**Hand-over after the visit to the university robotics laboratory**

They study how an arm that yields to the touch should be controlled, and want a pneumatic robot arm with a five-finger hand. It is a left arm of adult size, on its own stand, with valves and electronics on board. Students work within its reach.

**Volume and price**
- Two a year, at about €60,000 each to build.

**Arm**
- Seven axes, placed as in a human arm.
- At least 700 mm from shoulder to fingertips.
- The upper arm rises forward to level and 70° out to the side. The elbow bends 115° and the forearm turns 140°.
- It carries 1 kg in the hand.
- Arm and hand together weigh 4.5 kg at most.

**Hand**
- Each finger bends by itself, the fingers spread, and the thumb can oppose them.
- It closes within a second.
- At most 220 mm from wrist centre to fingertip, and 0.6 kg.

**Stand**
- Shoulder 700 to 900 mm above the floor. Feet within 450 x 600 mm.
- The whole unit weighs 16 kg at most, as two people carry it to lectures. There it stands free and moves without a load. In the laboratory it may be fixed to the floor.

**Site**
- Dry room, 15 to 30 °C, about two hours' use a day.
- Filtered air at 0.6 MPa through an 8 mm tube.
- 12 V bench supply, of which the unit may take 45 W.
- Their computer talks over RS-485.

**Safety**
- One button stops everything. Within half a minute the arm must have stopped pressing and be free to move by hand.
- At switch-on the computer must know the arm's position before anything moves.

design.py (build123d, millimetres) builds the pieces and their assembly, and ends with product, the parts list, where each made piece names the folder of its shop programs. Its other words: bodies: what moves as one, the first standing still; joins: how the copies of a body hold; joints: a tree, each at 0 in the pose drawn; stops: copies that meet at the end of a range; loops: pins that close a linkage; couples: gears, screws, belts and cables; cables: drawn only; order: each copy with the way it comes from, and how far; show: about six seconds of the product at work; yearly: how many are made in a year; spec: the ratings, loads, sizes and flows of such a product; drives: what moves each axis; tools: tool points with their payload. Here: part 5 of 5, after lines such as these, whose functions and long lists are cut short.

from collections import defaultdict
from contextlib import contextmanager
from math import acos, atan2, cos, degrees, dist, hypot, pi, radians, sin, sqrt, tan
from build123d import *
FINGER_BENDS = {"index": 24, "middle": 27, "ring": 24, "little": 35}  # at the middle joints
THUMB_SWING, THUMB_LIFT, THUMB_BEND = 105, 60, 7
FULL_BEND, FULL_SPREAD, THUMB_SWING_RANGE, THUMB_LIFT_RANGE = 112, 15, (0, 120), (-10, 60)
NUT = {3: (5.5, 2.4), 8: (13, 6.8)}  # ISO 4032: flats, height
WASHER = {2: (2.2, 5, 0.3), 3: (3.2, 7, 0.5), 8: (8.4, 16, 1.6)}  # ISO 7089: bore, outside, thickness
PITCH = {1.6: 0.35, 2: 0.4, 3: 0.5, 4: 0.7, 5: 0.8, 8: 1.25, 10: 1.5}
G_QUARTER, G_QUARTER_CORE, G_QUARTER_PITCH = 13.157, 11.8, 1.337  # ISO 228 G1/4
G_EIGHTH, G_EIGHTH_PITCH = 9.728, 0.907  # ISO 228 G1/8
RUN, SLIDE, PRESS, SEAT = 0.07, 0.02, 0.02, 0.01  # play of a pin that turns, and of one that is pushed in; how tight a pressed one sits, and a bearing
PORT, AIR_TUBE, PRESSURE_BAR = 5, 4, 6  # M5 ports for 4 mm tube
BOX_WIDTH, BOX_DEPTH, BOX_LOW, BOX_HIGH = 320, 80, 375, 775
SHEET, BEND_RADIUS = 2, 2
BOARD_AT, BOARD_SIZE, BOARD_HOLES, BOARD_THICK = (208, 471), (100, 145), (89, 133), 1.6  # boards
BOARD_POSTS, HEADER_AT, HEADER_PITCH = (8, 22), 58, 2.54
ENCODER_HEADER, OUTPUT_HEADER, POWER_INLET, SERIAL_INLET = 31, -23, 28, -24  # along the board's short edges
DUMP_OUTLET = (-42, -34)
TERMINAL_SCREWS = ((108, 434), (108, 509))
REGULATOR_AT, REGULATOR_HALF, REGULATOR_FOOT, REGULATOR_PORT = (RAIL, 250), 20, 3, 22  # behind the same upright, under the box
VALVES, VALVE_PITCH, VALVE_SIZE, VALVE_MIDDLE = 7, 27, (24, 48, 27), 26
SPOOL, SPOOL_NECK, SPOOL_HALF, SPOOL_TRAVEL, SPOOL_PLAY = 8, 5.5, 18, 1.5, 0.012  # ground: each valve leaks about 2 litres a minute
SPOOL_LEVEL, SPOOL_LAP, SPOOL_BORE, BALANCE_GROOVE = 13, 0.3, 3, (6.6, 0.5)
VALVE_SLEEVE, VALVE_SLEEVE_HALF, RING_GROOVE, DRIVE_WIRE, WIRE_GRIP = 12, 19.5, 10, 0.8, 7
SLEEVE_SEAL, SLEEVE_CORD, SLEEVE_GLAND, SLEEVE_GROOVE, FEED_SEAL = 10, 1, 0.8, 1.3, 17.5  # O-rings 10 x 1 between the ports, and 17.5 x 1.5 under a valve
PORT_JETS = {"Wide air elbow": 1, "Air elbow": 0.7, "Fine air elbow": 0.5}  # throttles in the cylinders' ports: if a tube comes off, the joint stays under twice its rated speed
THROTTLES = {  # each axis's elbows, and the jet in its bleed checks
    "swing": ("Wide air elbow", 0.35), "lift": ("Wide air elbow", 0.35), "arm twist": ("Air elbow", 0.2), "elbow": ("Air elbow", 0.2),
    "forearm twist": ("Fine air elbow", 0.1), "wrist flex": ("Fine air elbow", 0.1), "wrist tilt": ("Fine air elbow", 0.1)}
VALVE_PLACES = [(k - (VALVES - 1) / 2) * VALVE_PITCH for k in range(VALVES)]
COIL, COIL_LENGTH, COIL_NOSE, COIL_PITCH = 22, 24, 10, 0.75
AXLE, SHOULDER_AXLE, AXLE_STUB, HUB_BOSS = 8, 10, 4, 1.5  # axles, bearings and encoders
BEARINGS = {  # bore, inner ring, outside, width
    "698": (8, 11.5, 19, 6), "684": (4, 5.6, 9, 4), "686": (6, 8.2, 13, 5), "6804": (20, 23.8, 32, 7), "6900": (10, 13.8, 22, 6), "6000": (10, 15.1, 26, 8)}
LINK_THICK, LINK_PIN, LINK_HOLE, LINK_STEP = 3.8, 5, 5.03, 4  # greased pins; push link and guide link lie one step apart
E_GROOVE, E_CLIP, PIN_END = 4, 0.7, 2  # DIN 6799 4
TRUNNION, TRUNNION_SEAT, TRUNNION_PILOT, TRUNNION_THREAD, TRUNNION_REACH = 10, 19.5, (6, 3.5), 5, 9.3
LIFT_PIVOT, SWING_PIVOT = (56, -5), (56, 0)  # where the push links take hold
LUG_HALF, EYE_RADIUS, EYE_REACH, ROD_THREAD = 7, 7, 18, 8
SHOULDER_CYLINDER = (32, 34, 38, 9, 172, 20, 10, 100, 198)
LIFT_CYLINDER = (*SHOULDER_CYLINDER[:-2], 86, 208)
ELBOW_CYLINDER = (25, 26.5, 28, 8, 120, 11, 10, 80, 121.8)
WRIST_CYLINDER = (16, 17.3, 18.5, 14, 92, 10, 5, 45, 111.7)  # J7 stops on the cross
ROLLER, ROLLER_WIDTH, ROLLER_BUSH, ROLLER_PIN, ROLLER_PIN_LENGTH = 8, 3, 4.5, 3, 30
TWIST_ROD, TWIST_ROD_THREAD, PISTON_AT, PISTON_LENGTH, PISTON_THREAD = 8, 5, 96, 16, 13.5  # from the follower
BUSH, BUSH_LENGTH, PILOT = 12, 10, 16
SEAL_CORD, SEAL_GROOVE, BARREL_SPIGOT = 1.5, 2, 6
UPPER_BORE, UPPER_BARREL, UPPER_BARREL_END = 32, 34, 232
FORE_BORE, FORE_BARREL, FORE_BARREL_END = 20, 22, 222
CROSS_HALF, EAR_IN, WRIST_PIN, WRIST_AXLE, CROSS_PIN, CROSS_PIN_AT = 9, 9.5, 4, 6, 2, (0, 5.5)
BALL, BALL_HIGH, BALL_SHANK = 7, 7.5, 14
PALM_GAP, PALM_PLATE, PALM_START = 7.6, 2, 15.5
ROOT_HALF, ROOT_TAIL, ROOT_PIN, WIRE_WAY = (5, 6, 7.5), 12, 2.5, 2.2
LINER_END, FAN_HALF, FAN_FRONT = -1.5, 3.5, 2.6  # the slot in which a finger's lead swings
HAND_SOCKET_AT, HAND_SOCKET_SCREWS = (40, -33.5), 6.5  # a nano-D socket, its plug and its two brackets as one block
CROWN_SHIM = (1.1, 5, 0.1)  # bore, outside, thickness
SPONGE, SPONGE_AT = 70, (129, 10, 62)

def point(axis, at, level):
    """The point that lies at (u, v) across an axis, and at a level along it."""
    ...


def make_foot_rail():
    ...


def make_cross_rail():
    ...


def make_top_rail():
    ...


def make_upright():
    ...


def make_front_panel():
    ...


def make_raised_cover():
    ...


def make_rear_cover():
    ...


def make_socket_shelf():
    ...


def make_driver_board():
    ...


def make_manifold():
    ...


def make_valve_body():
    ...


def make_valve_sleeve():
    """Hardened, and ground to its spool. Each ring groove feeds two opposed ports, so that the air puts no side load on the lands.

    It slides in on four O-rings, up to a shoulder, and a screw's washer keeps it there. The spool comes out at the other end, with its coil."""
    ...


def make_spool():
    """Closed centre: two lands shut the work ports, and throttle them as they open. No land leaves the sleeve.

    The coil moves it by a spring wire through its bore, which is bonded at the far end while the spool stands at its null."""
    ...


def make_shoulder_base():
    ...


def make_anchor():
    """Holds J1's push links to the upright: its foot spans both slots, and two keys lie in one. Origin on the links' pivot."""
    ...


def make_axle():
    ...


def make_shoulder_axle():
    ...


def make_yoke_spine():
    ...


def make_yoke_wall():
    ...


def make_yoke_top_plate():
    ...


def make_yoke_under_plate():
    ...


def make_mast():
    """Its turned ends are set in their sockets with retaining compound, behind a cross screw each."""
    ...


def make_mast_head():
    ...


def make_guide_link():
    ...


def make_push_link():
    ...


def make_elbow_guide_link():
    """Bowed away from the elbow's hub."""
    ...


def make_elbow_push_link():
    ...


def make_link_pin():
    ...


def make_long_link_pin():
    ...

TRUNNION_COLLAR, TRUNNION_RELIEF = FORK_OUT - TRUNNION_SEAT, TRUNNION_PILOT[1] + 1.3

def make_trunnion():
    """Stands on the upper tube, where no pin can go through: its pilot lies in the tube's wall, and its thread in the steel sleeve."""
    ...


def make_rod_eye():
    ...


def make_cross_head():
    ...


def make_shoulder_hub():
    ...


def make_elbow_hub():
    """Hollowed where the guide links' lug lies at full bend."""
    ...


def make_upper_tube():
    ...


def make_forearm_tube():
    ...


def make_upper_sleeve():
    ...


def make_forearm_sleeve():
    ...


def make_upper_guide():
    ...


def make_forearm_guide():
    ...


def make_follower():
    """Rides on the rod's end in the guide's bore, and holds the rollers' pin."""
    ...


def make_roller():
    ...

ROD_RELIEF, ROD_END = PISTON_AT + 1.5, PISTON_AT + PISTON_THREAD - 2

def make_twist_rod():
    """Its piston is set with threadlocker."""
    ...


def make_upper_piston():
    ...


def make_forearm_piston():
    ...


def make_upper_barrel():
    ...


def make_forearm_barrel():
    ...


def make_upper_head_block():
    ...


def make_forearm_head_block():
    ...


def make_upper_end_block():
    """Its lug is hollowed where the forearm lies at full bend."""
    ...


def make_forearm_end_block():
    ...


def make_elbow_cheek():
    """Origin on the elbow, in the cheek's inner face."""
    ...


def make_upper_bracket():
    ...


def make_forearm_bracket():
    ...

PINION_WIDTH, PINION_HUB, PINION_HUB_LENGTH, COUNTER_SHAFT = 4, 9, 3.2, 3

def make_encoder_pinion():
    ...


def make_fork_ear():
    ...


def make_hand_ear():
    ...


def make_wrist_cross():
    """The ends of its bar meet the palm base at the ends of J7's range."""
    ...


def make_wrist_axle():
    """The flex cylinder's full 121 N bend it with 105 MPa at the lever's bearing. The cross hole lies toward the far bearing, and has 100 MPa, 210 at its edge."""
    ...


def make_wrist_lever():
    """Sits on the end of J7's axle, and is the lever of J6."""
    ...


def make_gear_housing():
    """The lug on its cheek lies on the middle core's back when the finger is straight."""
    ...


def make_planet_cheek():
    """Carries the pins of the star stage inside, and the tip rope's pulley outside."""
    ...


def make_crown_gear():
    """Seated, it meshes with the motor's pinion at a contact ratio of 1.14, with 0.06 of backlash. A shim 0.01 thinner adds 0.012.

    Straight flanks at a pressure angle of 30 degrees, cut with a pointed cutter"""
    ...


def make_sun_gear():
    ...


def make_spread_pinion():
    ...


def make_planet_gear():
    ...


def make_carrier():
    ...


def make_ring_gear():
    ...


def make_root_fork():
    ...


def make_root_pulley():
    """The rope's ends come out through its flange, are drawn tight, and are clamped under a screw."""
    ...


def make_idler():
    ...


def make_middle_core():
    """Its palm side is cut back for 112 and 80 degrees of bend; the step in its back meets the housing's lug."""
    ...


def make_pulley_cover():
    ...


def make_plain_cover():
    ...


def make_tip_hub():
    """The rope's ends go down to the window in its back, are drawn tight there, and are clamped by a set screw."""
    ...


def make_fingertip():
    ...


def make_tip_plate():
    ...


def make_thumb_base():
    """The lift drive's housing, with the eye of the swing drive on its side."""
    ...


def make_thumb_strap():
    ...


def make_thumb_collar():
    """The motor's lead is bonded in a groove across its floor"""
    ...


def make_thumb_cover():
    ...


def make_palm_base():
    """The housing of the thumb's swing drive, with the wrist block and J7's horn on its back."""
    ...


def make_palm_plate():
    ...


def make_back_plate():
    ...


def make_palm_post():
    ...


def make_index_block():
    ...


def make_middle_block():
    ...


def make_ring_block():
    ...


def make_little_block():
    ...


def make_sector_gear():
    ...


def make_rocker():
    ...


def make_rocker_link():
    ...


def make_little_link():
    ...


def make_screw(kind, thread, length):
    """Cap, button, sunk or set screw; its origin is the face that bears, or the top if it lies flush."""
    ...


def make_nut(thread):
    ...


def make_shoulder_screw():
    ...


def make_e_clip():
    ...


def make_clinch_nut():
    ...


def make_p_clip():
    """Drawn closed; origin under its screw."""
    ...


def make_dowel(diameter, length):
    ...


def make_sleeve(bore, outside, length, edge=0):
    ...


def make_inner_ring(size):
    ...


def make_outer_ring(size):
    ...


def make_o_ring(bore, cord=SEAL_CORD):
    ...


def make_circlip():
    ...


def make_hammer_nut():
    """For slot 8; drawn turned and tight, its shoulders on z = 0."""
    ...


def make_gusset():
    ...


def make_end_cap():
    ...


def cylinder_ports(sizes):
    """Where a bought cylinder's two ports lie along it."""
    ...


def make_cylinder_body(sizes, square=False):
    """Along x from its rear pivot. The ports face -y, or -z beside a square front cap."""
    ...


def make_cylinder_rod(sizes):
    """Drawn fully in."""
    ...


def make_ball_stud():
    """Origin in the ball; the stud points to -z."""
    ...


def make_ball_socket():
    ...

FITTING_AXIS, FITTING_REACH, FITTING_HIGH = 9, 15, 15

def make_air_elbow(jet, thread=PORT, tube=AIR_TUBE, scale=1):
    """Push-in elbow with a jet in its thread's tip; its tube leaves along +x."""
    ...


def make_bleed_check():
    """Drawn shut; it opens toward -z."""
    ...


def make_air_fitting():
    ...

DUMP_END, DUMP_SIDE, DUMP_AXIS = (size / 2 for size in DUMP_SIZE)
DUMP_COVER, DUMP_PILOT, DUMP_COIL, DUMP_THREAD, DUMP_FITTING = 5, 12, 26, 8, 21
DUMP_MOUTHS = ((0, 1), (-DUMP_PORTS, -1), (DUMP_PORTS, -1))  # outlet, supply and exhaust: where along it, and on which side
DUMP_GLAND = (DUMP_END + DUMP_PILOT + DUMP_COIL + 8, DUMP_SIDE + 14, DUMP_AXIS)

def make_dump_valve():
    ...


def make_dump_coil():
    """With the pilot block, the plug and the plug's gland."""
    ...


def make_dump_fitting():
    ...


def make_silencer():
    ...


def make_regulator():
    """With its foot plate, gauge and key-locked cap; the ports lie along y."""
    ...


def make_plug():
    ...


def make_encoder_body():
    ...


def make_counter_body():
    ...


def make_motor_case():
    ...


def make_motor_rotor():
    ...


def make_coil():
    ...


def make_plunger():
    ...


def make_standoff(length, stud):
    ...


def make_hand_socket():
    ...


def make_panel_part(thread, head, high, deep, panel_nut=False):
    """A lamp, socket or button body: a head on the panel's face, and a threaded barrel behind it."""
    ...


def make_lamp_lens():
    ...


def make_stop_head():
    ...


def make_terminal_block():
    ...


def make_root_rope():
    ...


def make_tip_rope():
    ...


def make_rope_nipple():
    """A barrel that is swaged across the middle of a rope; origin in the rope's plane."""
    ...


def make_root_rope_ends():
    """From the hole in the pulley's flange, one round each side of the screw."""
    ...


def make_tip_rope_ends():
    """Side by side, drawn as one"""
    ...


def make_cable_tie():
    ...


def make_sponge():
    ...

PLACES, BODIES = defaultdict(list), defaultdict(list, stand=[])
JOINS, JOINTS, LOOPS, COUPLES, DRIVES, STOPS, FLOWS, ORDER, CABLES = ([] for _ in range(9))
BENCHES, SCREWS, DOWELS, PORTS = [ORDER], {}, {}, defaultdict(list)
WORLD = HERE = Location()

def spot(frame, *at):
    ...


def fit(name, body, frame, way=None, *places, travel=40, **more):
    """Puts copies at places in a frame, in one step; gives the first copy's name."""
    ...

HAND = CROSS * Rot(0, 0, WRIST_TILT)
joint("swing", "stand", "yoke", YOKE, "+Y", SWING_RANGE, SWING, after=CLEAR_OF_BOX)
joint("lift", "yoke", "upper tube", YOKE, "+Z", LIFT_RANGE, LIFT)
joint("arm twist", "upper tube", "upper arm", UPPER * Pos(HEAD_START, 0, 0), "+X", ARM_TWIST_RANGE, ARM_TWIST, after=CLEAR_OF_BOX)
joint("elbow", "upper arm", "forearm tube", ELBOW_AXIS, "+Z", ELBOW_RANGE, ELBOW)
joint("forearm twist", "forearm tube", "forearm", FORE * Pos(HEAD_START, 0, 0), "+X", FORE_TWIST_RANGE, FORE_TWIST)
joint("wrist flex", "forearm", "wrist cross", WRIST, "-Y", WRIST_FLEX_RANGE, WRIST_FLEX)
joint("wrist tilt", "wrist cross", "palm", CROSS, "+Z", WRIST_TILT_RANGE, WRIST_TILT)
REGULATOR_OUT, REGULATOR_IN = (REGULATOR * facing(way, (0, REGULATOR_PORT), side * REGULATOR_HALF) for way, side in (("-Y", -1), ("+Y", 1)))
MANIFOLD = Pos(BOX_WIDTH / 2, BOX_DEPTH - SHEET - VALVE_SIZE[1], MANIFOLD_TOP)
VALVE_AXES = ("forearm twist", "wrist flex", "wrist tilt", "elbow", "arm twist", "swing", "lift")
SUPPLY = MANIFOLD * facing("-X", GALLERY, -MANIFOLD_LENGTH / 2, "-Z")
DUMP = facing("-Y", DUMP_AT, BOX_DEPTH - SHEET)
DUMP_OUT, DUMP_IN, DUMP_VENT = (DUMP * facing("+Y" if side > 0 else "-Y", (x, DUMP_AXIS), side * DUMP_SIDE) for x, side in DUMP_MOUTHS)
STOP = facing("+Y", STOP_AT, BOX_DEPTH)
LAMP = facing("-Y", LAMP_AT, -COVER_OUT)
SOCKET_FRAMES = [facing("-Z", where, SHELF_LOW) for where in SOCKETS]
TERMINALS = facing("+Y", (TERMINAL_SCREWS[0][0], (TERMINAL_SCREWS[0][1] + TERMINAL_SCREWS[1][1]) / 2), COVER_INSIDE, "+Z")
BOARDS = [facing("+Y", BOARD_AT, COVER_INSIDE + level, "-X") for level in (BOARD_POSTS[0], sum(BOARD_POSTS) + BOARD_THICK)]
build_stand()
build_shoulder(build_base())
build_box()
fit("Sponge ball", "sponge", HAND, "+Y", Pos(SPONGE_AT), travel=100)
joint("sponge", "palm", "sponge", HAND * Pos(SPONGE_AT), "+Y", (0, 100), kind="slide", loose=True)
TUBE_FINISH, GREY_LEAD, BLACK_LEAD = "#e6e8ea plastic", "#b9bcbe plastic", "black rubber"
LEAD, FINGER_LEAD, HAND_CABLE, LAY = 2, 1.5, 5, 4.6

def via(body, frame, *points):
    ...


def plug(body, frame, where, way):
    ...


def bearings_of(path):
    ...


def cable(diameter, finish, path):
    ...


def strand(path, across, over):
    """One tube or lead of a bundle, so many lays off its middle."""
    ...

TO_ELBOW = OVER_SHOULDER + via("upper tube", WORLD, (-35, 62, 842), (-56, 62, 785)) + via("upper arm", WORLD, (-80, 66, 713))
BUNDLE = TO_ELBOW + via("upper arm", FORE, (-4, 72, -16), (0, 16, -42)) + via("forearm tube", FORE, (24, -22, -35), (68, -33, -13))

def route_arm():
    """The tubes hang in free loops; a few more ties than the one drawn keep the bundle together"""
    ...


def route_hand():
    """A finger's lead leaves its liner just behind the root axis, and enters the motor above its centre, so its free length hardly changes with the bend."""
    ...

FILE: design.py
def route_box():
    def post(k, side=1):
        return plug("stand", TERMINALS, (-28 + 8 * k, 6 * side, 10), "+Z")

    def into(station):
        return [(body, p, -way) for body, p, way in station]

    def inlet(board, x):
        return plug("stand", BOARDS[board], (x, -HEADER_AT, BOARD_THICK), "-Z")

    for k, x in enumerate(VALVE_PLACES):
        start = plug("stand", MANIFOLD, (x, -COIL_LENGTH / 2, SPOOL_LEVEL - COIL / 2), "-Z")
        cable(LEAD, BLACK_LEAD, start + via("stand", BOARDS[1], ((BOARD_AT[0] - BOX_WIDTH / 2 - x) / 3 - 4 * k, HEADER_AT + 26, 18)) + plug("stand", BOARDS[1], (OUTPUT_HEADER - k * HEADER_PITCH, HEADER_AT, BOARD_THICK), "-Z"))
    power, data = (plug("stand", frame, (0, 0, -12), "-Z") for frame in SOCKET_FRAMES)
    cable(3, BLACK_LEAD, power + via("stand", WORLD, (190, -3, 410), (135, 4, 424)) + into(post(0)))
    cable(LEAD, BLACK_LEAD, post(7, -1) + via("stand", WORLD, (90, -2, 520), (70, 0, 544)) + plug("stand", LAMP, (2, 0, -16), "+Z"))
    cable(4, BLACK_LEAD, post(6) + via("stand", WORLD, (150, 44, 520), (262, 52, 560), (290, 50, 640), (276, 34, 702)) + plug("stand", STOP, (0, 0, -28), "+Z"))
    for board in (0, 1):
        cable(3, BLACK_LEAD, post(2 + board) + via("stand", BOARDS[board], (62, -36, 20), (36, -54, 15)) + inlet(board, POWER_INLET))
    cable(LEAD, GREY_LEAD, data + via("stand", BOARDS[0], (-22, -HEADER_AT - 8, 12)) + inlet(0, SERIAL_INLET))
    cable(LEAD, GREY_LEAD, plug("stand", SOCKET_FRAMES[1], (4, 0, -12), "-Z") + via("stand", WORLD, (234, -2, 396), (242, 18, 396), (240, 22, 406)) + inlet(1, SERIAL_INLET))
    floor = via("stand", WORLD, (222, 60, 150), (196, 120, 50), (186, 186, 46), (180, 270, 9), (176, 330, 9))
    for k, frame in enumerate(SOCKET_FRAMES):
        cable(6, GREY_LEAD, plug("stand", frame, (0, 0, 5), "+Z") + via("stand", WORLD, (212 + 22 * k, 14, 290)) + strand(floor, 2 * k - 0.5, 0))
    cable(8, TUBE_FINISH, plug("stand", DUMP_IN, (0, 0, 4), "+Z") + plug("stand", DUMP_IN, (0, 0, DUMP_FITTING + 4), "+Z")
          + plug("stand", REGULATOR_OUT, (0, 0, DUMP_FITTING + 4), "-Z") + plug("stand", REGULATOR_OUT, (0, 0, 4), "-Z"))
    cable(8, TUBE_FINISH, plug("stand", REGULATOR_IN, (0, 0, 4), "+Z") + plug("stand", REGULATOR_IN, (0, 0, DUMP_FITTING + 16), "+Z")
          + via("stand", WORLD, (48, 110, 70), (58, 186, 46), (62, 270, 9), (64, 330, 9)))
    cable(8, TUBE_FINISH, plug("stand", DUMP_OUT, (0, 0, 4), "+Z") + plug("stand", DUMP_OUT, (0, 0, DUMP_FITTING + 4), "+Z")
          + plug("stand", SUPPLY, (1.75 * FITTING_REACH + 4, 0, 1.75 * FITTING_AXIS), "-X") + plug("stand", SUPPLY, (6, 0, 1.75 * FITTING_AXIS), "-X"))
    cable(4, BLACK_LEAD, plug("stand", DUMP, DUMP_GLAND, "+X") + via("stand", WORLD, (200, 64, 470), (242, 42, 444)) + plug("stand", BOARDS[1], (*DUMP_OUTLET, BOARD_THICK), "-Z"))


def tie_bundle(k):
    body, middle, _ = BUNDLE[k]
    fit("Cable tie", body, Plane(middle, x_dir=strand(BUNDLE, 1, 0)[k][1] - middle, z_dir=bearings_of(BUNDLE)[k]).location, in_place="tied")


route_arm()
route_hand()
route_box()
tie_bundle(len(TO_ELBOW) - 2)

# ================================================================ materials and bought parts
ALLOY, PLAIN, EXTRUDED, SHEET_ALLOY = "aluminium 7075-T6", "aluminium 6061-T6", "aluminium 6063-T6", "aluminium 5052-H32"
STAINLESS, STEEL, BRASS = "stainless steel 303", "alloy steel 42CrMo4", "brass C360"
BRIGHT, BLACK, BLUE = "aluminium", "#141416 anodised aluminium", "#0b5a8c anodised aluminium"
MADE = {  # material and finish: pieces
    (EXTRUDED, BRIGHT): ("Foot rail", "Cross rail", "Top rail", "Upright"),
    (SHEET_ALLOY, BLUE): ("Front panel", "Raised cover", "Rear cover"),
    (SHEET_ALLOY, BRIGHT): ("Socket shelf",),
    ("FR4", "green plastic"): ("Driver board",),
    (PLAIN, BRIGHT): ("Manifold", "Mast", "Upper bracket", "Forearm bracket", "Palm post"),
    (PLAIN, BLACK): ("Upper tube", "Forearm tube", "Shoulder hub", "Elbow hub", "Middle core", "Pulley cover", "Plain cover", "Tip hub"),
    (ALLOY, BRIGHT): (
        "Shoulder base", "Anchor", "Yoke spine", "Yoke wall", "Yoke top plate", "Yoke under plate", "Mast head", "Guide link", "Push link",
        "Elbow guide link", "Elbow push link", "Rod eye", "Cross head", "Forearm sleeve", "Upper head block", "Forearm head block", "Upper end block", "Forearm end block",
        "Elbow cheek", "Fork ear", "Hand ear", "Wrist cross", "Gear housing", "Planet cheek", "Root fork", "Idler", "Tip plate",
        "Thumb base", "Thumb strap", "Thumb collar", "Thumb cover", "Palm base", "Palm plate", "Back plate",
        "Index block", "Middle block", "Ring block", "Little block", "Sector gear", "Rocker", "Rocker link", "Little link"),
    (STAINLESS, "stainless steel"): ("Twist rod", "Wrist lever"),
    ("stainless steel 420", "stainless steel"): ("Spool", "Valve sleeve", "Sun gear", "Spread pinion"),
    ("nickel silver", "nickel"): ("Root pulley",),
    ("stainless steel 304", "stainless steel"): ("Upper barrel", "Forearm barrel"),
    (STEEL, "steel"): ("Upper sleeve", "Upper guide", "Forearm guide", "Trunnion"),
    ("hardened shaft steel", "steel"): ("Axle", "Shoulder axle", "Wrist axle", "Link pin", "Long link pin", "Roller"),
    (BRASS, "brass"): ("Valve body", "Encoder pinion", "Crown gear", "Planet gear", "Carrier", "Ring gear"),
    ("phosphor bronze", "bronze"): ("Follower",),
    ("acetal (POM)", "white plastic"): ("Upper piston", "Forearm piston"),
    ("PA12", "black plastic"): ("Fingertip",),
}


def thread(male, diameter, start, end, pitch=None):
    return {"male": male, "d": diameter, "pitch": pitch or PITCH[diameter], "from": list(start), "to": list(end)}


def on_z(male, diameter, start, end, pitch=None, where=(0, 0)):
    return thread(male, diameter, (*where, start), (*where, end), pitch)


def on_x(male, diameter, start, end):
    return thread(male, diameter, (start, 0, 0), (end, 0, 0))


def unit(name, finish, grams, *threads, material="steel", **more):
    return {"bought": name, "finish": finish, "material": material, "grams": grams, **({"threads": list(threads)} if threads else {}), **more}


def cylinder_unit(piece, sizes, grams, rod_grams, axis="Y"):
    bore, _, caps, rear, *_, stroke, shoulder = sizes
    name = f"stainless air cylinder, double-acting, low friction, {bore} mm bore, {stroke} mm stroke, 0.7 MPa, made to length"
    ports = [thread(False, PORT, point(axis, (x, 0), -caps / 2), point(axis, (x, 0), 4.3 - caps / 2)) for x in cylinder_ports(sizes)]
    stud, tip = ([], on_x(True, ROD_THREAD, shoulder, shoulder + 10)) if bore > 20 else ([on_x(True, 4, rear, rear - 6)], on_x(True, 4, shoulder, shoulder + 6))
    return {piece: unit(name, "stainless steel", grams, *ports, *stud), piece + " rod": unit(name, "chrome", rod_grams, tip)}


def screw_entry(kind, d, length):
    if length > 100:
        return unit(f"extra long socket cap screw M{d}x{length}, A2", "stainless steel", 7, on_z(True, d, 18 - length, -length))
    if kind == "Button" and d == 2:
        return unit(f"button head socket screw M{d}x{length}, A2", "stainless steel", 0.1, on_z(True, d, 0, -length))
    if d < 2:
        return unit(f"countersunk socket screw M{d}x{length}, 3 mm head, A2", "stainless steel", 0.1, on_z(True, d, -0.7, -length))
    return {"bought": f"{STANDARDS[kind]} M{d}x{length}", "finish": "stainless steel"}


def dowel_entry(d, length):
    if d >= WRIST_PIN:
        return {"bought": f"ISO2338 {d}x{length}"}
    return unit(f"hardened dowel pin ISO 8734 {d} m6 x {length}, 100Cr6", "steel", round(0.0062 * d * d * length, 2), material="bearing steel 100Cr6")


STANDARDS = {"Cap": "ISO4762", "Button": "ISO7380", "Sunk": "ISO10642", "Set": "ISO4026"}
MOTOR_NAME = "coreless DC motor 15 x 16, 12 V, 0.52 W, with encoder and 8-tooth pinion, module 0.2, 20 degrees"
COIL_NAME = "voice coil actuator, spring-centred, 22 x 24, 12 V, 0.4 A, 3 mm stroke, M10 x 0.75 nose"
DUMP_NAME = "solenoid dump valve 3/2, G1/8, 10 bar, 12 V DC 3 W, closed at rest"
ENCODER_NAME, COUNTER_NAME = "absolute magnetic kit encoder, 15 mm, 4 mm shaft, 12 bit PWM, 5 V", "absolute magnetic shaft encoder, 13 mm, 3 mm shaft, 12 bit PWM, 5 V"
BALL_NAME, LAMP_NAME = "miniature ball link, 7 mm ball, M4 socket, M3 stud", "LED pilot light, 12 V, 20 mA, red, M10 bezel"
STOP_NAME, ROPE_NAME = "latching mushroom stop switch, M16, 2 NC, 10 A", "stainless wire rope 7 x 19, 0.45 mm, with a barrel nipple swaged on at its middle"
BOUGHT = {
    **{name: screw_entry(*sizes) for name, sizes in SCREWS.items()},
    **{name: dowel_entry(d, length) for name, (d, length) in DOWELS.items()},
    **{f"Bearing {size} {ring} ring": {"bought": f"BEARING {size}"} for size in BEARINGS for ring in ("inner", "outer")},
    **{f"O-ring {bore}": {"bought": f"ORING {bore}x{SEAL_CORD}", "material": "rubber NBR"} for bore in (8, FEED_SEAL, FORE_BORE - 2.5, UPPER_BORE - 2.5)},
    f"O-ring {SLEEVE_SEAL}": {"bought": f"ORING {SLEEVE_SEAL}x{SLEEVE_CORD}", "material": "rubber NBR"},
    **cylinder_unit("Shoulder cylinder", SHOULDER_CYLINDER, 190, 110),
    **cylinder_unit("Lift cylinder", LIFT_CYLINDER, 190, 120),
    **cylinder_unit("Elbow cylinder", ELBOW_CYLINDER, 95, 65, "Z"),
    **cylinder_unit("Wrist cylinder", WRIST_CYLINDER, 45, 16),
    **{f"Nut M{d}": {"bought": f"ISO4032 M{d}", "finish": "stainless steel"} for d in NUT},
    **{f"Washer M{d}": {"bought": f"ISO7089 M{d}", "finish": "stainless steel"} for d in WASHER},
    "End cap": unit("end cap 30 x 30 for profile 30", "black plastic", 3, material="PA6"),
    "Hammer nut": unit("hammer nut for profile 30, slot 8, M5, steel", "zinc steel", 3.6, on_z(False, 5, 1.6, -4.2)),
    "Gusset": unit("die-cast gusset 28 x 28 x 20 for profile 30", BRIGHT, 14, material="aluminium"),
    "E-clip": {"bought": f"DIN6799 {E_GROOVE}"},
    "Clinch nut": {"bought": "CLINCH M3"},
    "P-clip": unit("nylon P-clip 9 mm, 12 wide, M5", "black plastic", 1, material="PA6", flexible=True),
    **{name: unit(f"nylon cable bush {size}, cut from tube", "white plastic", grams, material="PA6")
       for name, size, grams in (("Liner", "1.6 x 2.1 x 3.5", 0.006), ("Long liner", "1.6 x 2.1 x 10.5", 0.017), ("Fork bush", "5 x 5.9 x 2", 0.018))},
    "Shoulder screw": unit("low-head shoulder screw 3 x 1.5, M2, with locking patch", "stainless steel", 0.2, on_z(True, 2, 0, -2)),
    "Tip screw": unit("thread-forming countersunk screw 1.6 x 6, for plastics", "stainless steel", 0.1, on_z(True, 1.6, -0.7, -6, -0.5)),
    "Spacer": unit("acetal spacer 5 x 8 x 4", "white plastic", 0.2, material="acetal (POM)"),
    "Crown shim": unit("stainless shim washer 1.1 x 5 x 0.1, from a set of 0.05 to 0.15 in steps of 0.01", "stainless steel", 0.015, material="stainless steel"),
    "Roller spacer": unit("acetal spacer 3.2 x 6 x 2.5", "white plastic", 0.07, material="acetal (POM)"),
    "Roller bush": unit("wrapped composite bush 3 x 4.5 x 3", "tin-plated steel", 0.2, material="mild steel strip with sintered bronze and PTFE lining"),
    "Rod bush": unit("sintered bronze bush 8 x 12 x 10", "bronze", 4.2, material="sintered bronze"),
    "Circlip": unit("shaft circlip DIN 471 20 x 1.2, groove 19 x 1.3", "blackened steel", 1.3, material="spring steel", flexible=True),
    "Ball socket": unit(BALL_NAME, BRIGHT, 1.5, on_x(False, 4, BALL_SHANK, BALL_SHANK - 7), material="aluminium"),
    "Ball stud": unit(BALL_NAME, "steel", 2, on_z(True, 3, -BALL_HIGH, -BALL_HIGH - 4)),
    **{name: unit(f"miniature push-in elbow M5 for 4 mm tube, with {jet} mm orifice, 10 bar", "white plastic", 2.5, on_z(True, PORT, 0, -4), material="PBT-GF30") for name, jet in PORT_JETS.items()},
    **{f"Bleed check {jet}": unit(f"press-in check valve insert 2.5 x 5, with {jet} mm orifice, opens at 0.04 bar, 10 bar", "stainless steel", 0.15, material="stainless steel") for _, jet in THROTTLES.values()},
    "Air fitting": unit("miniature push-in fitting M5 for 4 mm tube, 10 bar", "nickel", 3, on_z(True, PORT, 0, -4), material="brass"),
    "Supply elbow": unit("compact push-in elbow G1/4 for 8 mm tube, 10 bar", "nickel", 18, on_z(True, G_QUARTER, 0, -7, G_QUARTER_PITCH), material="brass"),
    "Dump valve": unit(DUMP_NAME, BRIGHT, 45, *[thread(False, G_EIGHTH, (x, side * DUMP_SIDE, DUMP_AXIS), (x, side * (DUMP_SIDE - DUMP_THREAD), DUMP_AXIS), G_EIGHTH_PITCH) for x, side in DUMP_MOUTHS], material="aluminium"),
    "Dump coil": unit(DUMP_NAME, "black plastic", 61, material="PA6 over copper"),
    "Dump fitting": unit("push-in pneumatic fitting G1/8, 8 mm tube, straight, 10 bar", "nickel", 16.7, on_z(True, G_EIGHTH, 0, -6, G_EIGHTH_PITCH), material="brass"),
    "Silencer": unit("sintered bronze silencer G1/8", "bronze", 8, on_z(True, G_EIGHTH, 0, -6, G_EIGHTH_PITCH), material="brass"),
    "Regulator": unit("miniature pressure regulator G1/8, relieving, 0.05 to 0.7 MPa, with gauge, key-locked cap and foot plate", BRIGHT, 130,
                      *[thread(False, G_EIGHTH, (0, side * REGULATOR_HALF, REGULATOR_PORT), (0, side * (REGULATOR_HALF - DUMP_THREAD), REGULATOR_PORT), G_EIGHTH_PITCH) for side in (-1, 1)], material="aluminium"),
    "Plug": unit("sealing plug G1/4, hexagon socket 6", "nickel", 11, on_z(True, G_QUARTER, 0, -8, G_QUARTER_PITCH), material="brass"),
    "Encoder": unit(ENCODER_NAME, "black plastic", 3, material="PC"),
    "Encoder disc": unit(ENCODER_NAME, "black plastic", 0.3, material="PC"),
    "Twist encoder": unit(COUNTER_NAME, BRIGHT, 6, material="aluminium"),
    "Twist encoder shaft": unit(COUNTER_NAME, "stainless steel", 1),
    "Motor": unit(MOTOR_NAME, "nickel", 9.9),
    "Motor rotor": unit(MOTOR_NAME, "brass", 0.07),
    "Root rope": unit(ROPE_NAME, "stainless steel", 0.2, flexible=True),
    "Tip rope": unit(ROPE_NAME, "stainless steel", 0.1, flexible=True),
    "Root rope ends": unit(ROPE_NAME, "stainless steel", 0.02, flexible=True),
    "Tip rope ends": unit(ROPE_NAME, "stainless steel", 0.02, flexible=True),
    "Rope nipple": unit(ROPE_NAME, "stainless steel", 0.03),
    "Drive wire": unit("straightened spring steel wire 0.8 x 44", "stainless steel", 0.17, material="spring steel"),
    "Voice coil": unit(COIL_NAME, "zinc steel", 45, on_z(True, COIL_NOSE, 0, -5, COIL_PITCH)),
    "Coil plunger": unit(COIL_NAME, "stainless steel", 8),
    "Short standoff": unit("hexagon standoff M3 x 8, female, brass", "brass", 1.3, on_z(False, 3, 8, 0), material="brass"),
    "Long standoff": unit("hexagon standoff M3 x 22, male and female, brass", "brass", 4.6, on_z(False, 3, 22, 14), on_z(True, 3, 0, -5), material="brass"),
    "Hand socket": unit("miniature 51-way socket with plug, 1 A a contact", "black plastic", 5,
                        *[on_z(False, 2, side * PALM_GAP, side * (PALM_GAP - 5.5), where=(s * HAND_SOCKET_SCREWS, 0)) for s in (-1, 1) for side in (-1, 1)], material="PBT-GF30"),
    "Terminal block": unit("barrier terminal block, 8 ways, 15 A, with 6.3 A fuse link", "black plastic", 45,
                           *[on_z(False, 3, 0, 9, where=(s * (TERMINAL_SCREWS[1][1] - TERMINAL_SCREWS[0][1]) / 2, 0)) for s in (-1, 1)], material="PBT-GF30"),
    "Lamp": unit(LAMP_NAME, "chrome", 5, on_z(True, 10, 0, -16, 0.75), material="brass"),
    "Lamp lens": unit(LAMP_NAME, "#ff2a1a plastic", 0.4, material="PC"),
    "Lamp nut": unit("panel nut M10 x 0.75", "nickel", 1, on_z(False, 10, -SHEET, -SHEET - 2, 0.75), material="brass"),
    "Socket": unit("keyed round panel socket, M16, 4 pins, 7 A", "nickel", 11, on_z(True, 16, 0, -12, 1), material="zinc"),
    "Panel nut": unit("panel nut M16 x 1", "nickel", 2, on_z(False, 16, -SHEET, -SHEET - 2, 1), material="brass"),
    "Data socket": unit("keyed round panel socket, M12, 3 pins, 5 A", "nickel", 6, on_z(True, 12, 0, -12, 1), material="zinc"),
    "Data socket nut": unit("panel nut M12 x 1", "nickel", 1.4, on_z(False, 12, -SHEET, -SHEET - 2, 1), material="brass"),
    "Stop button": unit(STOP_NAME, "yellow plastic", 14, on_z(True, 16, 0, -28, 1), material="PC"),
    "Stop head": unit(STOP_NAME, "red plastic", 6, material="PC"),
    "Cable tie": unit("cable tie 4 x 100", "black plastic", 0.4, material="PA6", flexible=True),
    "Sponge ball": unit("sponge ball, 70 mm", "#f08c96 plastic", 6, material="foam", prop=True),
}
PLANNED_THREADS = {
    "Twist rod": [on_x(True, TWIST_ROD_THREAD, ROD_RELIEF, ROD_END)],
    "Upper piston": [on_x(False, TWIST_ROD_THREAD, 0, PISTON_THREAD)],
    "Forearm piston": [on_x(False, TWIST_ROD_THREAD, 0, PISTON_THREAD)],
    "Trunnion": [on_z(True, TRUNNION_THREAD, -TRUNNION_RELIEF, -TRUNNION_REACH)],
    "Upper sleeve": [on_z(False, TRUNNION_THREAD, side * (TRUNNION_SEAT - TRUNNION_PILOT[1]), side * (TRUNNION_SEAT - TRUNNION_REACH - 1), where=LIFT_PIVOT) for side in (-1, 1)],
}
PIECES = {name: {"folder": name.lower().replace(" ", "_"), "material": material, "finish": finish} for (material, finish), names in MADE.items() for name in names}
for name, threads in PLANNED_THREADS.items():
    PIECES[name]["threads"] = threads

if __name__ == "__main__":

    def copies(name, part):
        return [place * part for place in PLACES[name]]

    assembly = Compound(children=[
        *copies("Foot rail", make_foot_rail()),  # Foot rail
        *copies("Cross rail", make_cross_rail()),  # Cross rail
        *copies("Top rail", make_top_rail()),  # Top rail
        *copies("Upright", make_upright()),  # Upright
        *copies("Front panel", make_front_panel()),  # Front panel
        *copies("Raised cover", make_raised_cover()),  # Raised cover
        *copies("Rear cover", make_rear_cover()),  # Rear cover
        *copies("Socket shelf", make_socket_shelf()),  # Socket shelf
        *copies("Driver board", make_driver_board()),  # Driver board
        *copies("Manifold", make_manifold()),  # Manifold
        *copies("Mast", make_mast()),  # Mast
        *copies("Upper bracket", make_upper_bracket()),  # Upper bracket
        *copies("Forearm bracket", make_forearm_bracket()),  # Forearm bracket
        *copies("Palm post", make_palm_post()),  # Palm post
        *copies("Upper tube", make_upper_tube()),  # Upper tube
        *copies("Forearm tube", make_forearm_tube()),  # Forearm tube
        *copies("Shoulder hub", make_shoulder_hub()),  # Shoulder hub
        *copies("Elbow hub", make_elbow_hub()),  # Elbow hub
        *copies("Middle core", make_middle_core()),  # Middle core
        *copies("Pulley cover", make_pulley_cover()),  # Pulley cover
        *copies("Plain cover", make_plain_cover()),  # Plain cover
        *copies("Tip hub", make_tip_hub()),  # Tip hub
        *copies("Shoulder base", make_shoulder_base()),  # Shoulder base
        *copies("Anchor", make_anchor()),  # Anchor
        *copies("Yoke spine", make_yoke_spine()),  # Yoke spine
        *copies("Yoke wall", make_yoke_wall()),  # Yoke wall
        *copies("Yoke top plate", make_yoke_top_plate()),  # Yoke top plate
        *copies("Yoke under plate", make_yoke_under_plate()),  # Yoke under plate
        *copies("Mast head", make_mast_head()),  # Mast head
        *copies("Guide link", make_guide_link()),  # Guide link
        *copies("Push link", make_push_link()),  # Push link
        *copies("Elbow guide link", make_elbow_guide_link()),  # Elbow guide link
        *copies("Elbow push link", make_elbow_push_link()),  # Elbow push link
        *copies("Rod eye", make_rod_eye()),  # Rod eye
        *copies("Cross head", make_cross_head()),  # Cross head
        *copies("Forearm sleeve", make_forearm_sleeve()),  # Forearm sleeve
        *copies("Upper head block", make_upper_head_block()),  # Upper head block
        *copies("Forearm head block", make_forearm_head_block()),  # Forearm head block
        *copies("Upper end block", make_upper_end_block()),  # Upper end block
        *copies("Forearm end block", make_forearm_end_block()),  # Forearm end block
        *copies("Elbow cheek", make_elbow_cheek()),  # Elbow cheek
        *copies("Fork ear", make_fork_ear()),  # Fork ear
        *copies("Hand ear", make_hand_ear()),  # Hand ear
        *copies("Wrist cross", make_wrist_cross()),  # Wrist cross
        *copies("Gear housing", make_gear_housing()),  # Gear housing
        *copies("Planet cheek", make_planet_cheek()),  # Planet cheek
        *copies("Root fork", make_root_fork()),  # Root fork
        *copies("Idler", make_idler()),  # Idler
        *copies("Thumb base", make_thumb_base()),  # Thumb base
        *copies("Thumb strap", make_thumb_strap()),  # Thumb strap
        *copies("Thumb collar", make_thumb_collar()),  # Thumb collar
        *copies("Thumb cover", make_thumb_cover()),  # Thumb cover
        *copies("Palm base", make_palm_base()),  # Palm base
        *copies("Palm plate", make_palm_plate()),  # Palm plate
        *copies("Back plate", make_back_plate()),  # Back plate
        *copies("Index block", make_index_block()),  # Index block
        *copies("Middle block", make_middle_block()),  # Middle block
        *copies("Ring block", make_ring_block()),  # Ring block
        *copies("Little block", make_little_block()),  # Little block
        *copies("Sector gear", make_sector_gear()),  # Sector gear
        *copies("Rocker", make_rocker()),  # Rocker
        *copies("Rocker link", make_rocker_link()),  # Rocker link
        *copies("Little link", make_little_link()),  # Little link
        *copies("Upper guide", make_upper_guide()),  # Upper guide
        *copies("Forearm guide", make_forearm_guide()),  # Forearm guide
        *copies("Twist rod", make_twist_rod()),  # Twist rod
        *copies("Wrist lever", make_wrist_lever()),  # Wrist lever
        *copies("Spool", make_spool()),  # Spool
        *copies("Valve sleeve", make_valve_sleeve()),  # Valve sleeve
        *copies("Roller", make_roller()),  # Roller
        *copies("Sun gear", make_sun_gear()),  # Sun gear
        *copies("Spread pinion", make_spread_pinion()),  # Spread pinion
        *copies("Root pulley", make_root_pulley()),  # Root pulley
        *copies("Upper barrel", make_upper_barrel()),  # Upper barrel
        *copies("Forearm barrel", make_forearm_barrel()),  # Forearm barrel
        *copies("Upper sleeve", make_upper_sleeve()),  # Upper sleeve
        *copies("Trunnion", make_trunnion()),  # Trunnion
        *copies("Axle", make_axle()),  # Axle
        *copies("Shoulder axle", make_shoulder_axle()),  # Shoulder axle
        *copies("Wrist axle", make_wrist_axle()),  # Wrist axle
        *copies("Link pin", make_link_pin()),  # Link pin
        *copies("Long link pin", make_long_link_pin()),  # Long link pin
        *copies("Valve body", make_valve_body()),  # Valve body
        *copies("Encoder pinion", make_encoder_pinion()),  # Encoder pinion
        *copies("Crown gear", make_crown_gear()),  # Crown gear
        *copies("Planet gear", make_planet_gear()),  # Planet gear
        *copies("Carrier", make_carrier()),  # Carrier
        *copies("Ring gear", make_ring_gear()),  # Ring gear
        *copies("Follower", make_follower()),  # Follower
        *copies("Upper piston", make_upper_piston()),  # Upper piston
        *copies("Forearm piston", make_forearm_piston()),  # Forearm piston
        *copies("Fingertip", make_fingertip()),  # Fingertip
        *copies("Tip plate", make_tip_plate()),  # Tip plate
        *copies("Cap screw M5x12", make_screw("Cap", 5, 12)),  # Cap screw M5x12
        *copies("Cap screw M8x35", make_screw("Cap", 8, 35)),  # Cap screw M8x35
        *copies("Button screw M5x10", make_screw("Button", 5, 10)),  # Button screw M5x10
        *copies("Button screw M3x8", make_screw("Button", 3, 8)),  # Button screw M3x8
        *copies("Button screw M3x6", make_screw("Button", 3, 6)),  # Button screw M3x6
        *copies("Button screw M4x10", make_screw("Button", 4, 10)),  # Button screw M4x10
        *copies("Sunk screw M3x12", make_screw("Sunk", 3, 12)),  # Sunk screw M3x12
        *copies("Cap screw M2x6", make_screw("Cap", 2, 6)),  # Cap screw M2x6
        *copies("Cap screw M4x35", make_screw("Cap", 4, 35)),  # Cap screw M4x35
        *copies("Cap screw M4x30", make_screw("Cap", 4, 30)),  # Cap screw M4x30
        *copies("Cap screw M3x130", make_screw("Cap", 3, 130)),  # Cap screw M3x130
        *copies("Sunk screw M3x10", make_screw("Sunk", 3, 10)),  # Sunk screw M3x10
        *copies("Set screw M3x3", make_screw("Set", 3, 3)),  # Set screw M3x3
        *copies("Set screw M2x3", make_screw("Set", 2, 3)),  # Set screw M2x3
        *copies("Cap screw M3x120", make_screw("Cap", 3, 120)),  # Cap screw M3x120
        *copies("Sunk screw M3x8", make_screw("Sunk", 3, 8)),  # Sunk screw M3x8
        *copies("Cap screw M3x10", make_screw("Cap", 3, 10)),  # Cap screw M3x10
        *copies("Cap screw M3x12", make_screw("Cap", 3, 12)),  # Cap screw M3x12
        *copies("Set screw M2x2", make_screw("Set", 2, 2)),  # Set screw M2x2
        *copies("Sunk screw M1.6x4", make_screw("Sunk", 1.6, 4)),  # Sunk screw M1.6x4
        *copies("Sunk screw M1.6x10", make_screw("Sunk", 1.6, 10)),  # Sunk screw M1.6x10
        *copies("Sunk screw M1.6x6", make_screw("Sunk", 1.6, 6)),  # Sunk screw M1.6x6
        *copies("Sunk screw M2x6", make_screw("Sunk", 2, 6)),  # Sunk screw M2x6
        *copies("Sunk screw M1.6x5", make_screw("Sunk", 1.6, 5)),  # Sunk screw M1.6x5
        *copies("Cap screw M5x16", make_screw("Cap", 5, 16)),  # Cap screw M5x16
        *copies("Cap screw M8x55", make_screw("Cap", 8, 55)),  # Cap screw M8x55
        *copies("Cap screw M8x50", make_screw("Cap", 8, 50)),  # Cap screw M8x50
        *copies("Cap screw M3x35", make_screw("Cap", 3, 35)),  # Cap screw M3x35
        *copies("Cap screw M3x6", make_screw("Cap", 3, 6)),  # Cap screw M3x6
        *copies("Sunk screw M4x12", make_screw("Sunk", 4, 12)),  # Sunk screw M4x12

        *copies("Set screw M4x8", make_screw("Set", 4, 8)),  # Set screw M4x8
        *copies("Set screw M4x6", make_screw("Set", 4, 6)),  # Set screw M4x6
        *copies("Button screw M3x25", make_screw("Button", 3, 25)),  # Button screw M3x25
        *copies("Button screw M2x2.5", make_screw("Button", 2, 2.5)),  # Button screw M2x2.5
        *copies("Nut M3", make_nut(3)),  # Nut M3
        *copies("Nut M8", make_nut(8)),  # Nut M8
        *copies("Washer M2", make_sleeve(*WASHER[2])),  # Washer M2
        *copies("Washer M3", make_sleeve(*WASHER[3])),  # Washer M3
        *copies("Washer M8", make_sleeve(*WASHER[8])),  # Washer M8
        *copies("Dowel 6x26", make_dowel(6, 26)),  # Dowel 6x26
        *copies("Dowel 1x20", make_dowel(1, 20)),  # Dowel 1x20
        *copies("Dowel 2.5x20", make_dowel(2.5, 20)),  # Dowel 2.5x20
        *copies("Dowel 2.5x5", make_dowel(2.5, 5)),  # Dowel 2.5x5
        *copies("Dowel 1x24", make_dowel(1, 24)),  # Dowel 1x24
        *copies("Dowel 4x10", make_dowel(4, 10)),  # Dowel 4x10
        *copies("Dowel 4x16", make_dowel(4, 16)),  # Dowel 4x16
        *copies("Dowel 6x20", make_dowel(6, 20)),  # Dowel 6x20
        *copies("Dowel 4x12", make_dowel(4, 12)),  # Dowel 4x12
        *copies("Dowel 3x12", make_dowel(3, 12)),  # Dowel 3x12
        *copies("Dowel 3x10", make_dowel(3, 10)),  # Dowel 3x10
        *copies("Dowel 2x5", make_dowel(2, 5)),  # Dowel 2x5
        *copies("Dowel 3x30", make_dowel(3, 30)),  # Dowel 3x30
        *copies("Dowel 2x12", make_dowel(2, 12)),  # Dowel 2x12
        *copies("Bearing 698 inner ring", make_inner_ring("698")),  # Bearing 698 inner ring
        *copies("Bearing 698 outer ring", make_outer_ring("698")),  # Bearing 698 outer ring
        *copies("Bearing 684 inner ring", make_inner_ring("684")),  # Bearing 684 inner ring
        *copies("Bearing 684 outer ring", make_outer_ring("684")),  # Bearing 684 outer ring
        *copies("Bearing 686 inner ring", make_inner_ring("686")),  # Bearing 686 inner ring
        *copies("Bearing 686 outer ring", make_outer_ring("686")),  # Bearing 686 outer ring
        *copies("Bearing 6804 inner ring", make_inner_ring("6804")),  # Bearing 6804 inner ring
        *copies("Bearing 6804 outer ring", make_outer_ring("6804")),  # Bearing 6804 outer ring
        *copies("Bearing 6900 inner ring", make_inner_ring("6900")),  # Bearing 6900 inner ring
        *copies("Bearing 6900 outer ring", make_outer_ring("6900")),  # Bearing 6900 outer ring
        *copies("Bearing 6000 inner ring", make_inner_ring("6000")),  # Bearing 6000 inner ring
        *copies("Bearing 6000 outer ring", make_outer_ring("6000")),  # Bearing 6000 outer ring
        *copies("O-ring 8", make_o_ring(8)),  # O-ring 8
        *copies("O-ring 10", make_o_ring(SLEEVE_SEAL, SLEEVE_CORD)),  # O-ring 10
        *copies("O-ring 17.5", make_o_ring(17.5)),  # O-ring 17.5
        *copies("O-ring 29.5", make_o_ring(29.5)),  # O-ring 29.5
        *copies("Shoulder cylinder", make_cylinder_body(SHOULDER_CYLINDER)),  # Shoulder cylinder
        *copies("Shoulder cylinder rod", make_cylinder_rod(SHOULDER_CYLINDER)),  # Shoulder cylinder rod
        *copies("Lift cylinder", make_cylinder_body(LIFT_CYLINDER)),  # Lift cylinder
        *copies("Lift cylinder rod", make_cylinder_rod(LIFT_CYLINDER)),  # Lift cylinder rod
        *copies("Elbow cylinder", make_cylinder_body(ELBOW_CYLINDER, square=True)),  # Elbow cylinder
        *copies("Elbow cylinder rod", make_cylinder_rod(ELBOW_CYLINDER)),  # Elbow cylinder rod
        *copies("Wrist cylinder", make_cylinder_body(WRIST_CYLINDER)),  # Wrist cylinder
        *copies("Wrist cylinder rod", make_cylinder_rod(WRIST_CYLINDER)),  # Wrist cylinder rod
        *copies("Hammer nut", make_hammer_nut()),  # Hammer nut
        *copies("Gusset", make_gusset()),  # Gusset
        *copies("End cap", make_end_cap()),  # End cap
        *copies("E-clip", make_e_clip()),  # E-clip
        *copies("Clinch nut", make_clinch_nut()),  # Clinch nut
        *copies("P-clip", make_p_clip()),  # P-clip
        *copies("Liner", make_sleeve(1.6, WIRE_WAY - 0.1, ROOT_HALF[0] + LINER_END)),  # Liner
        *copies("Long liner", make_sleeve(1.6, WIRE_WAY - 0.1, ROOT_TAIL + LINER_END)),  # Long liner
        *copies("Fork bush", make_sleeve(5, 5.9, 2)),  # Fork bush
        *copies("Shoulder screw", make_shoulder_screw()),  # Shoulder screw
        *copies("Tip screw", make_screw("Sunk", 1.6, 6)),  # Tip screw
        *copies("Spacer", make_sleeve(LINK_PIN + 0.1, 8, LINK_STEP)),  # Spacer
        *copies("Crown shim", make_sleeve(*CROWN_SHIM)),  # Crown shim
        *copies("Roller spacer", make_sleeve(3.2, 6, 2.5)),  # Roller spacer
        *copies("Roller bush", make_sleeve(ROLLER_PIN + SLIDE, ROLLER_BUSH + PRESS, ROLLER_WIDTH, 0.2)),  # Roller bush
        *copies("Rod bush", make_sleeve(TWIST_ROD + 0.05, BUSH + 0.04, BUSH_LENGTH, 0.3)),  # Rod bush
        *copies("Circlip", make_circlip()),  # Circlip
        *copies("Ball socket", make_ball_socket()),  # Ball socket
        *copies("Ball stud", make_ball_stud()),  # Ball stud
        *copies("Wide air elbow", make_air_elbow(PORT_JETS["Wide air elbow"])),  # Wide air elbow
        *copies("Air elbow", make_air_elbow(PORT_JETS["Air elbow"])),  # Air elbow
        *copies("Fine air elbow", make_air_elbow(PORT_JETS["Fine air elbow"])),  # Fine air elbow
        *copies("Bleed check 0.35", make_bleed_check()),  # Bleed check 0.35
        *copies("Bleed check 0.2", make_bleed_check()),  # Bleed check 0.2
        *copies("Bleed check 0.1", make_bleed_check()),  # Bleed check 0.1
        *copies("Air fitting", make_air_fitting()),  # Air fitting
        *copies("Supply elbow", make_air_elbow(4.8, G_QUARTER, 8, 1.75)),  # Supply elbow
        *copies("Dump valve", make_dump_valve()),  # Dump valve
        *copies("Dump coil", make_dump_coil()),  # Dump coil
        *copies("Dump fitting", make_dump_fitting()),  # Dump fitting
        *copies("Silencer", make_silencer()),  # Silencer
        *copies("Regulator", make_regulator()),  # Regulator
        *copies("Plug", make_plug()),  # Plug
        *copies("Encoder", make_encoder_body()),  # Encoder
        *copies("Encoder disc", make_sleeve(AXLE_STUB - PRESS, 8, 4.5)),  # Encoder disc
        *copies("Twist encoder", make_counter_body()),  # Twist encoder
        *copies("Twist encoder shaft", make_dowel(COUNTER_SHAFT, 15)),  # Twist encoder shaft
        *copies("Motor", make_motor_case()),  # Motor
        *copies("Motor rotor", make_motor_rotor()),  # Motor rotor
        *copies("Root rope", make_root_rope()),  # Root rope
        *copies("Tip rope", make_tip_rope()),  # Tip rope
        *copies("Root rope ends", make_root_rope_ends()),  # Root rope ends
        *copies("Tip rope ends", make_tip_rope_ends()),  # Tip rope ends
        *copies("Rope nipple", make_rope_nipple()),  # Rope nipple
        *copies("Voice coil", make_coil()),  # Voice coil
        *copies("Coil plunger", make_plunger()),  # Coil plunger
        *copies("Drive wire", make_sleeve(0, DRIVE_WIRE, VALVE_MIDDLE + SPOOL_HALF)),  # Drive wire
        *copies("Short standoff", make_standoff(BOARD_POSTS[0], 0)),  # Short standoff
        *copies("Long standoff", make_standoff(BOARD_POSTS[1], 5)),  # Long standoff
        *copies("Hand socket", make_hand_socket()),  # Hand socket
        *copies("Terminal block", make_terminal_block()),  # Terminal block
        *copies("Lamp", make_panel_part(10, 13, 2.5, 16)),  # Lamp
        *copies("Lamp lens", make_lamp_lens()),  # Lamp lens
        *copies("Lamp nut", make_panel_part(10, 13, 2.5, 16, panel_nut=True)),  # Lamp nut
        *copies("Socket", make_panel_part(16, 19, 5, 12)),  # Socket
        *copies("Panel nut", make_panel_part(16, 19, 5, 12, panel_nut=True)),  # Panel nut
        *copies("Data socket", make_panel_part(12, 15, 5, 12)),  # Data socket
        *copies("Data socket nut", make_panel_part(12, 15, 5, 12, panel_nut=True)),  # Data socket nut
        *copies("Stop button", make_panel_part(16, 20, 9, 28)),  # Stop button
        *copies("Stop head", make_stop_head()),  # Stop head
        *copies("Cable tie", make_cable_tie()),  # Cable tie
        *copies("Sponge ball", make_sponge()),  # Sponge ball
    ])

product = {
    "name": "Seven-axis pneumatic humanoid arm with five-finger hand",
    "yearly": 2,
    "pieces": {**PIECES, **BOUGHT},
    "bodies": dict(BODIES),
    "joins": JOINS,
    "joints": JOINTS,
    "stops": STOPS,
    "loops": LOOPS,
    "couples": COUPLES,
    "drives": DRIVES,
    "tools": [{"on": "Palm base-1", "at": spot(HAND, *SPONGE_AT), "payload_kg": 1}],  # in the grasp; so much must lie on the palm or hang from it, as a fingertip gives 2 N
    # Air: 0.6 MPa, filtered, through the locked regulator, the dump valve and the manifold to seven spool valves, and by two 4 mm tubes to each cylinder.
    # 12 V, 6.3 A from a bench supply: left socket, fused terminal block, pilot light, and both boards' regulators.
    # 5 V, 1 A from each switching regulator, for the board's two controllers and its encoders; it stays on at a stop.
    # The smaller right socket is the RS-485 line to both boards, on which each controller has its own transceiver.
    # Drive rail, 12 V, 5 A: from the block through both contacts of the stop switch and back, and by a third core to each board's bridges.
    # Rear board: seven L293D bridges (0.6 A) drive the valve coils (0.4 A at most, 1.7 A in all) and a MOSFET the dump valve (0.25 A), a black lead each.
    # The arm's seven absolute encoders come in by a grey lead each, so its pose is known before it has air.
    # Front board: eight L293D bridges drive the hand's motors (0.2 A at stall, 0.7 A in all), and it reads their encoders: 8 x 6 wires in the black cable,
    # then one lead from the palm's socket to each motor. At power-up each runs gently to its open stop, the thumb's first, and counts from there.
    # The stop switch cuts the drive rail: the dump valve shuts off the supply and vents the manifold, and the spools centre. Both chambers of each cylinder
    # then bleed into the manifold through their checks, with a time constant of 5 s at most: the arm stops pressing, sinks on the jets (J1 at 23 degrees
    # a second with the payload) and can be moved by hand; no joint has a brake. The controllers see the rail fall, and enable bridges and dump valve
    # again only at a reset from the computer.
    "cables": CABLES,
    "order": ORDER,
    "show": [
        {"move": {"swing": 25, "lift": -35, "arm twist": -60, "elbow": 15, "forearm twist": 20, "wrist flex": -30, "wrist tilt": -8}, "seconds": 1.4},
        {"move": {"swing": 40, "lift": -45, "elbow": -30, "forearm twist": 100, "wrist flex": -55, "wrist tilt": 12}, "seconds": 1.2},
        {"move": {**{finger: -bend for finger, bend in FINGER_BENDS.items()}, "thumb": -THUMB_BEND, "spread": FULL_SPREAD, "sponge": 60}, "seconds": 0.7},
        {"move": {"thumb swing": -95, "thumb lift": -20, "sponge": 100}, "seconds": 0.6},
        {"move": {**{finger: 90 - bend for finger, bend in FINGER_BENDS.items()}, "thumb": 30, "spread": 0}, "seconds": 0.7},
        {"move": {**{finger: -bend for finger, bend in FINGER_BENDS.items()}, "thumb": -THUMB_BEND}, "seconds": 0.6},
        {"move": {name: 0 for name in (*FINGER_BENDS, "thumb", "thumb swing", "thumb lift", "sponge")}, "seconds": 0.6},
        {"move": {name: 0 for name in VALVE_AXES}, "seconds": 1.3},
    ],
    "spec": {
        "grams": 13400,  # arm 3.2 kg and hand 0.5 kg; 9.7 kg for stand, box, regulator and valves is an estimate
        "volts": 12,
        "watts": 45,
        "flows": FLOWS,
    },
}
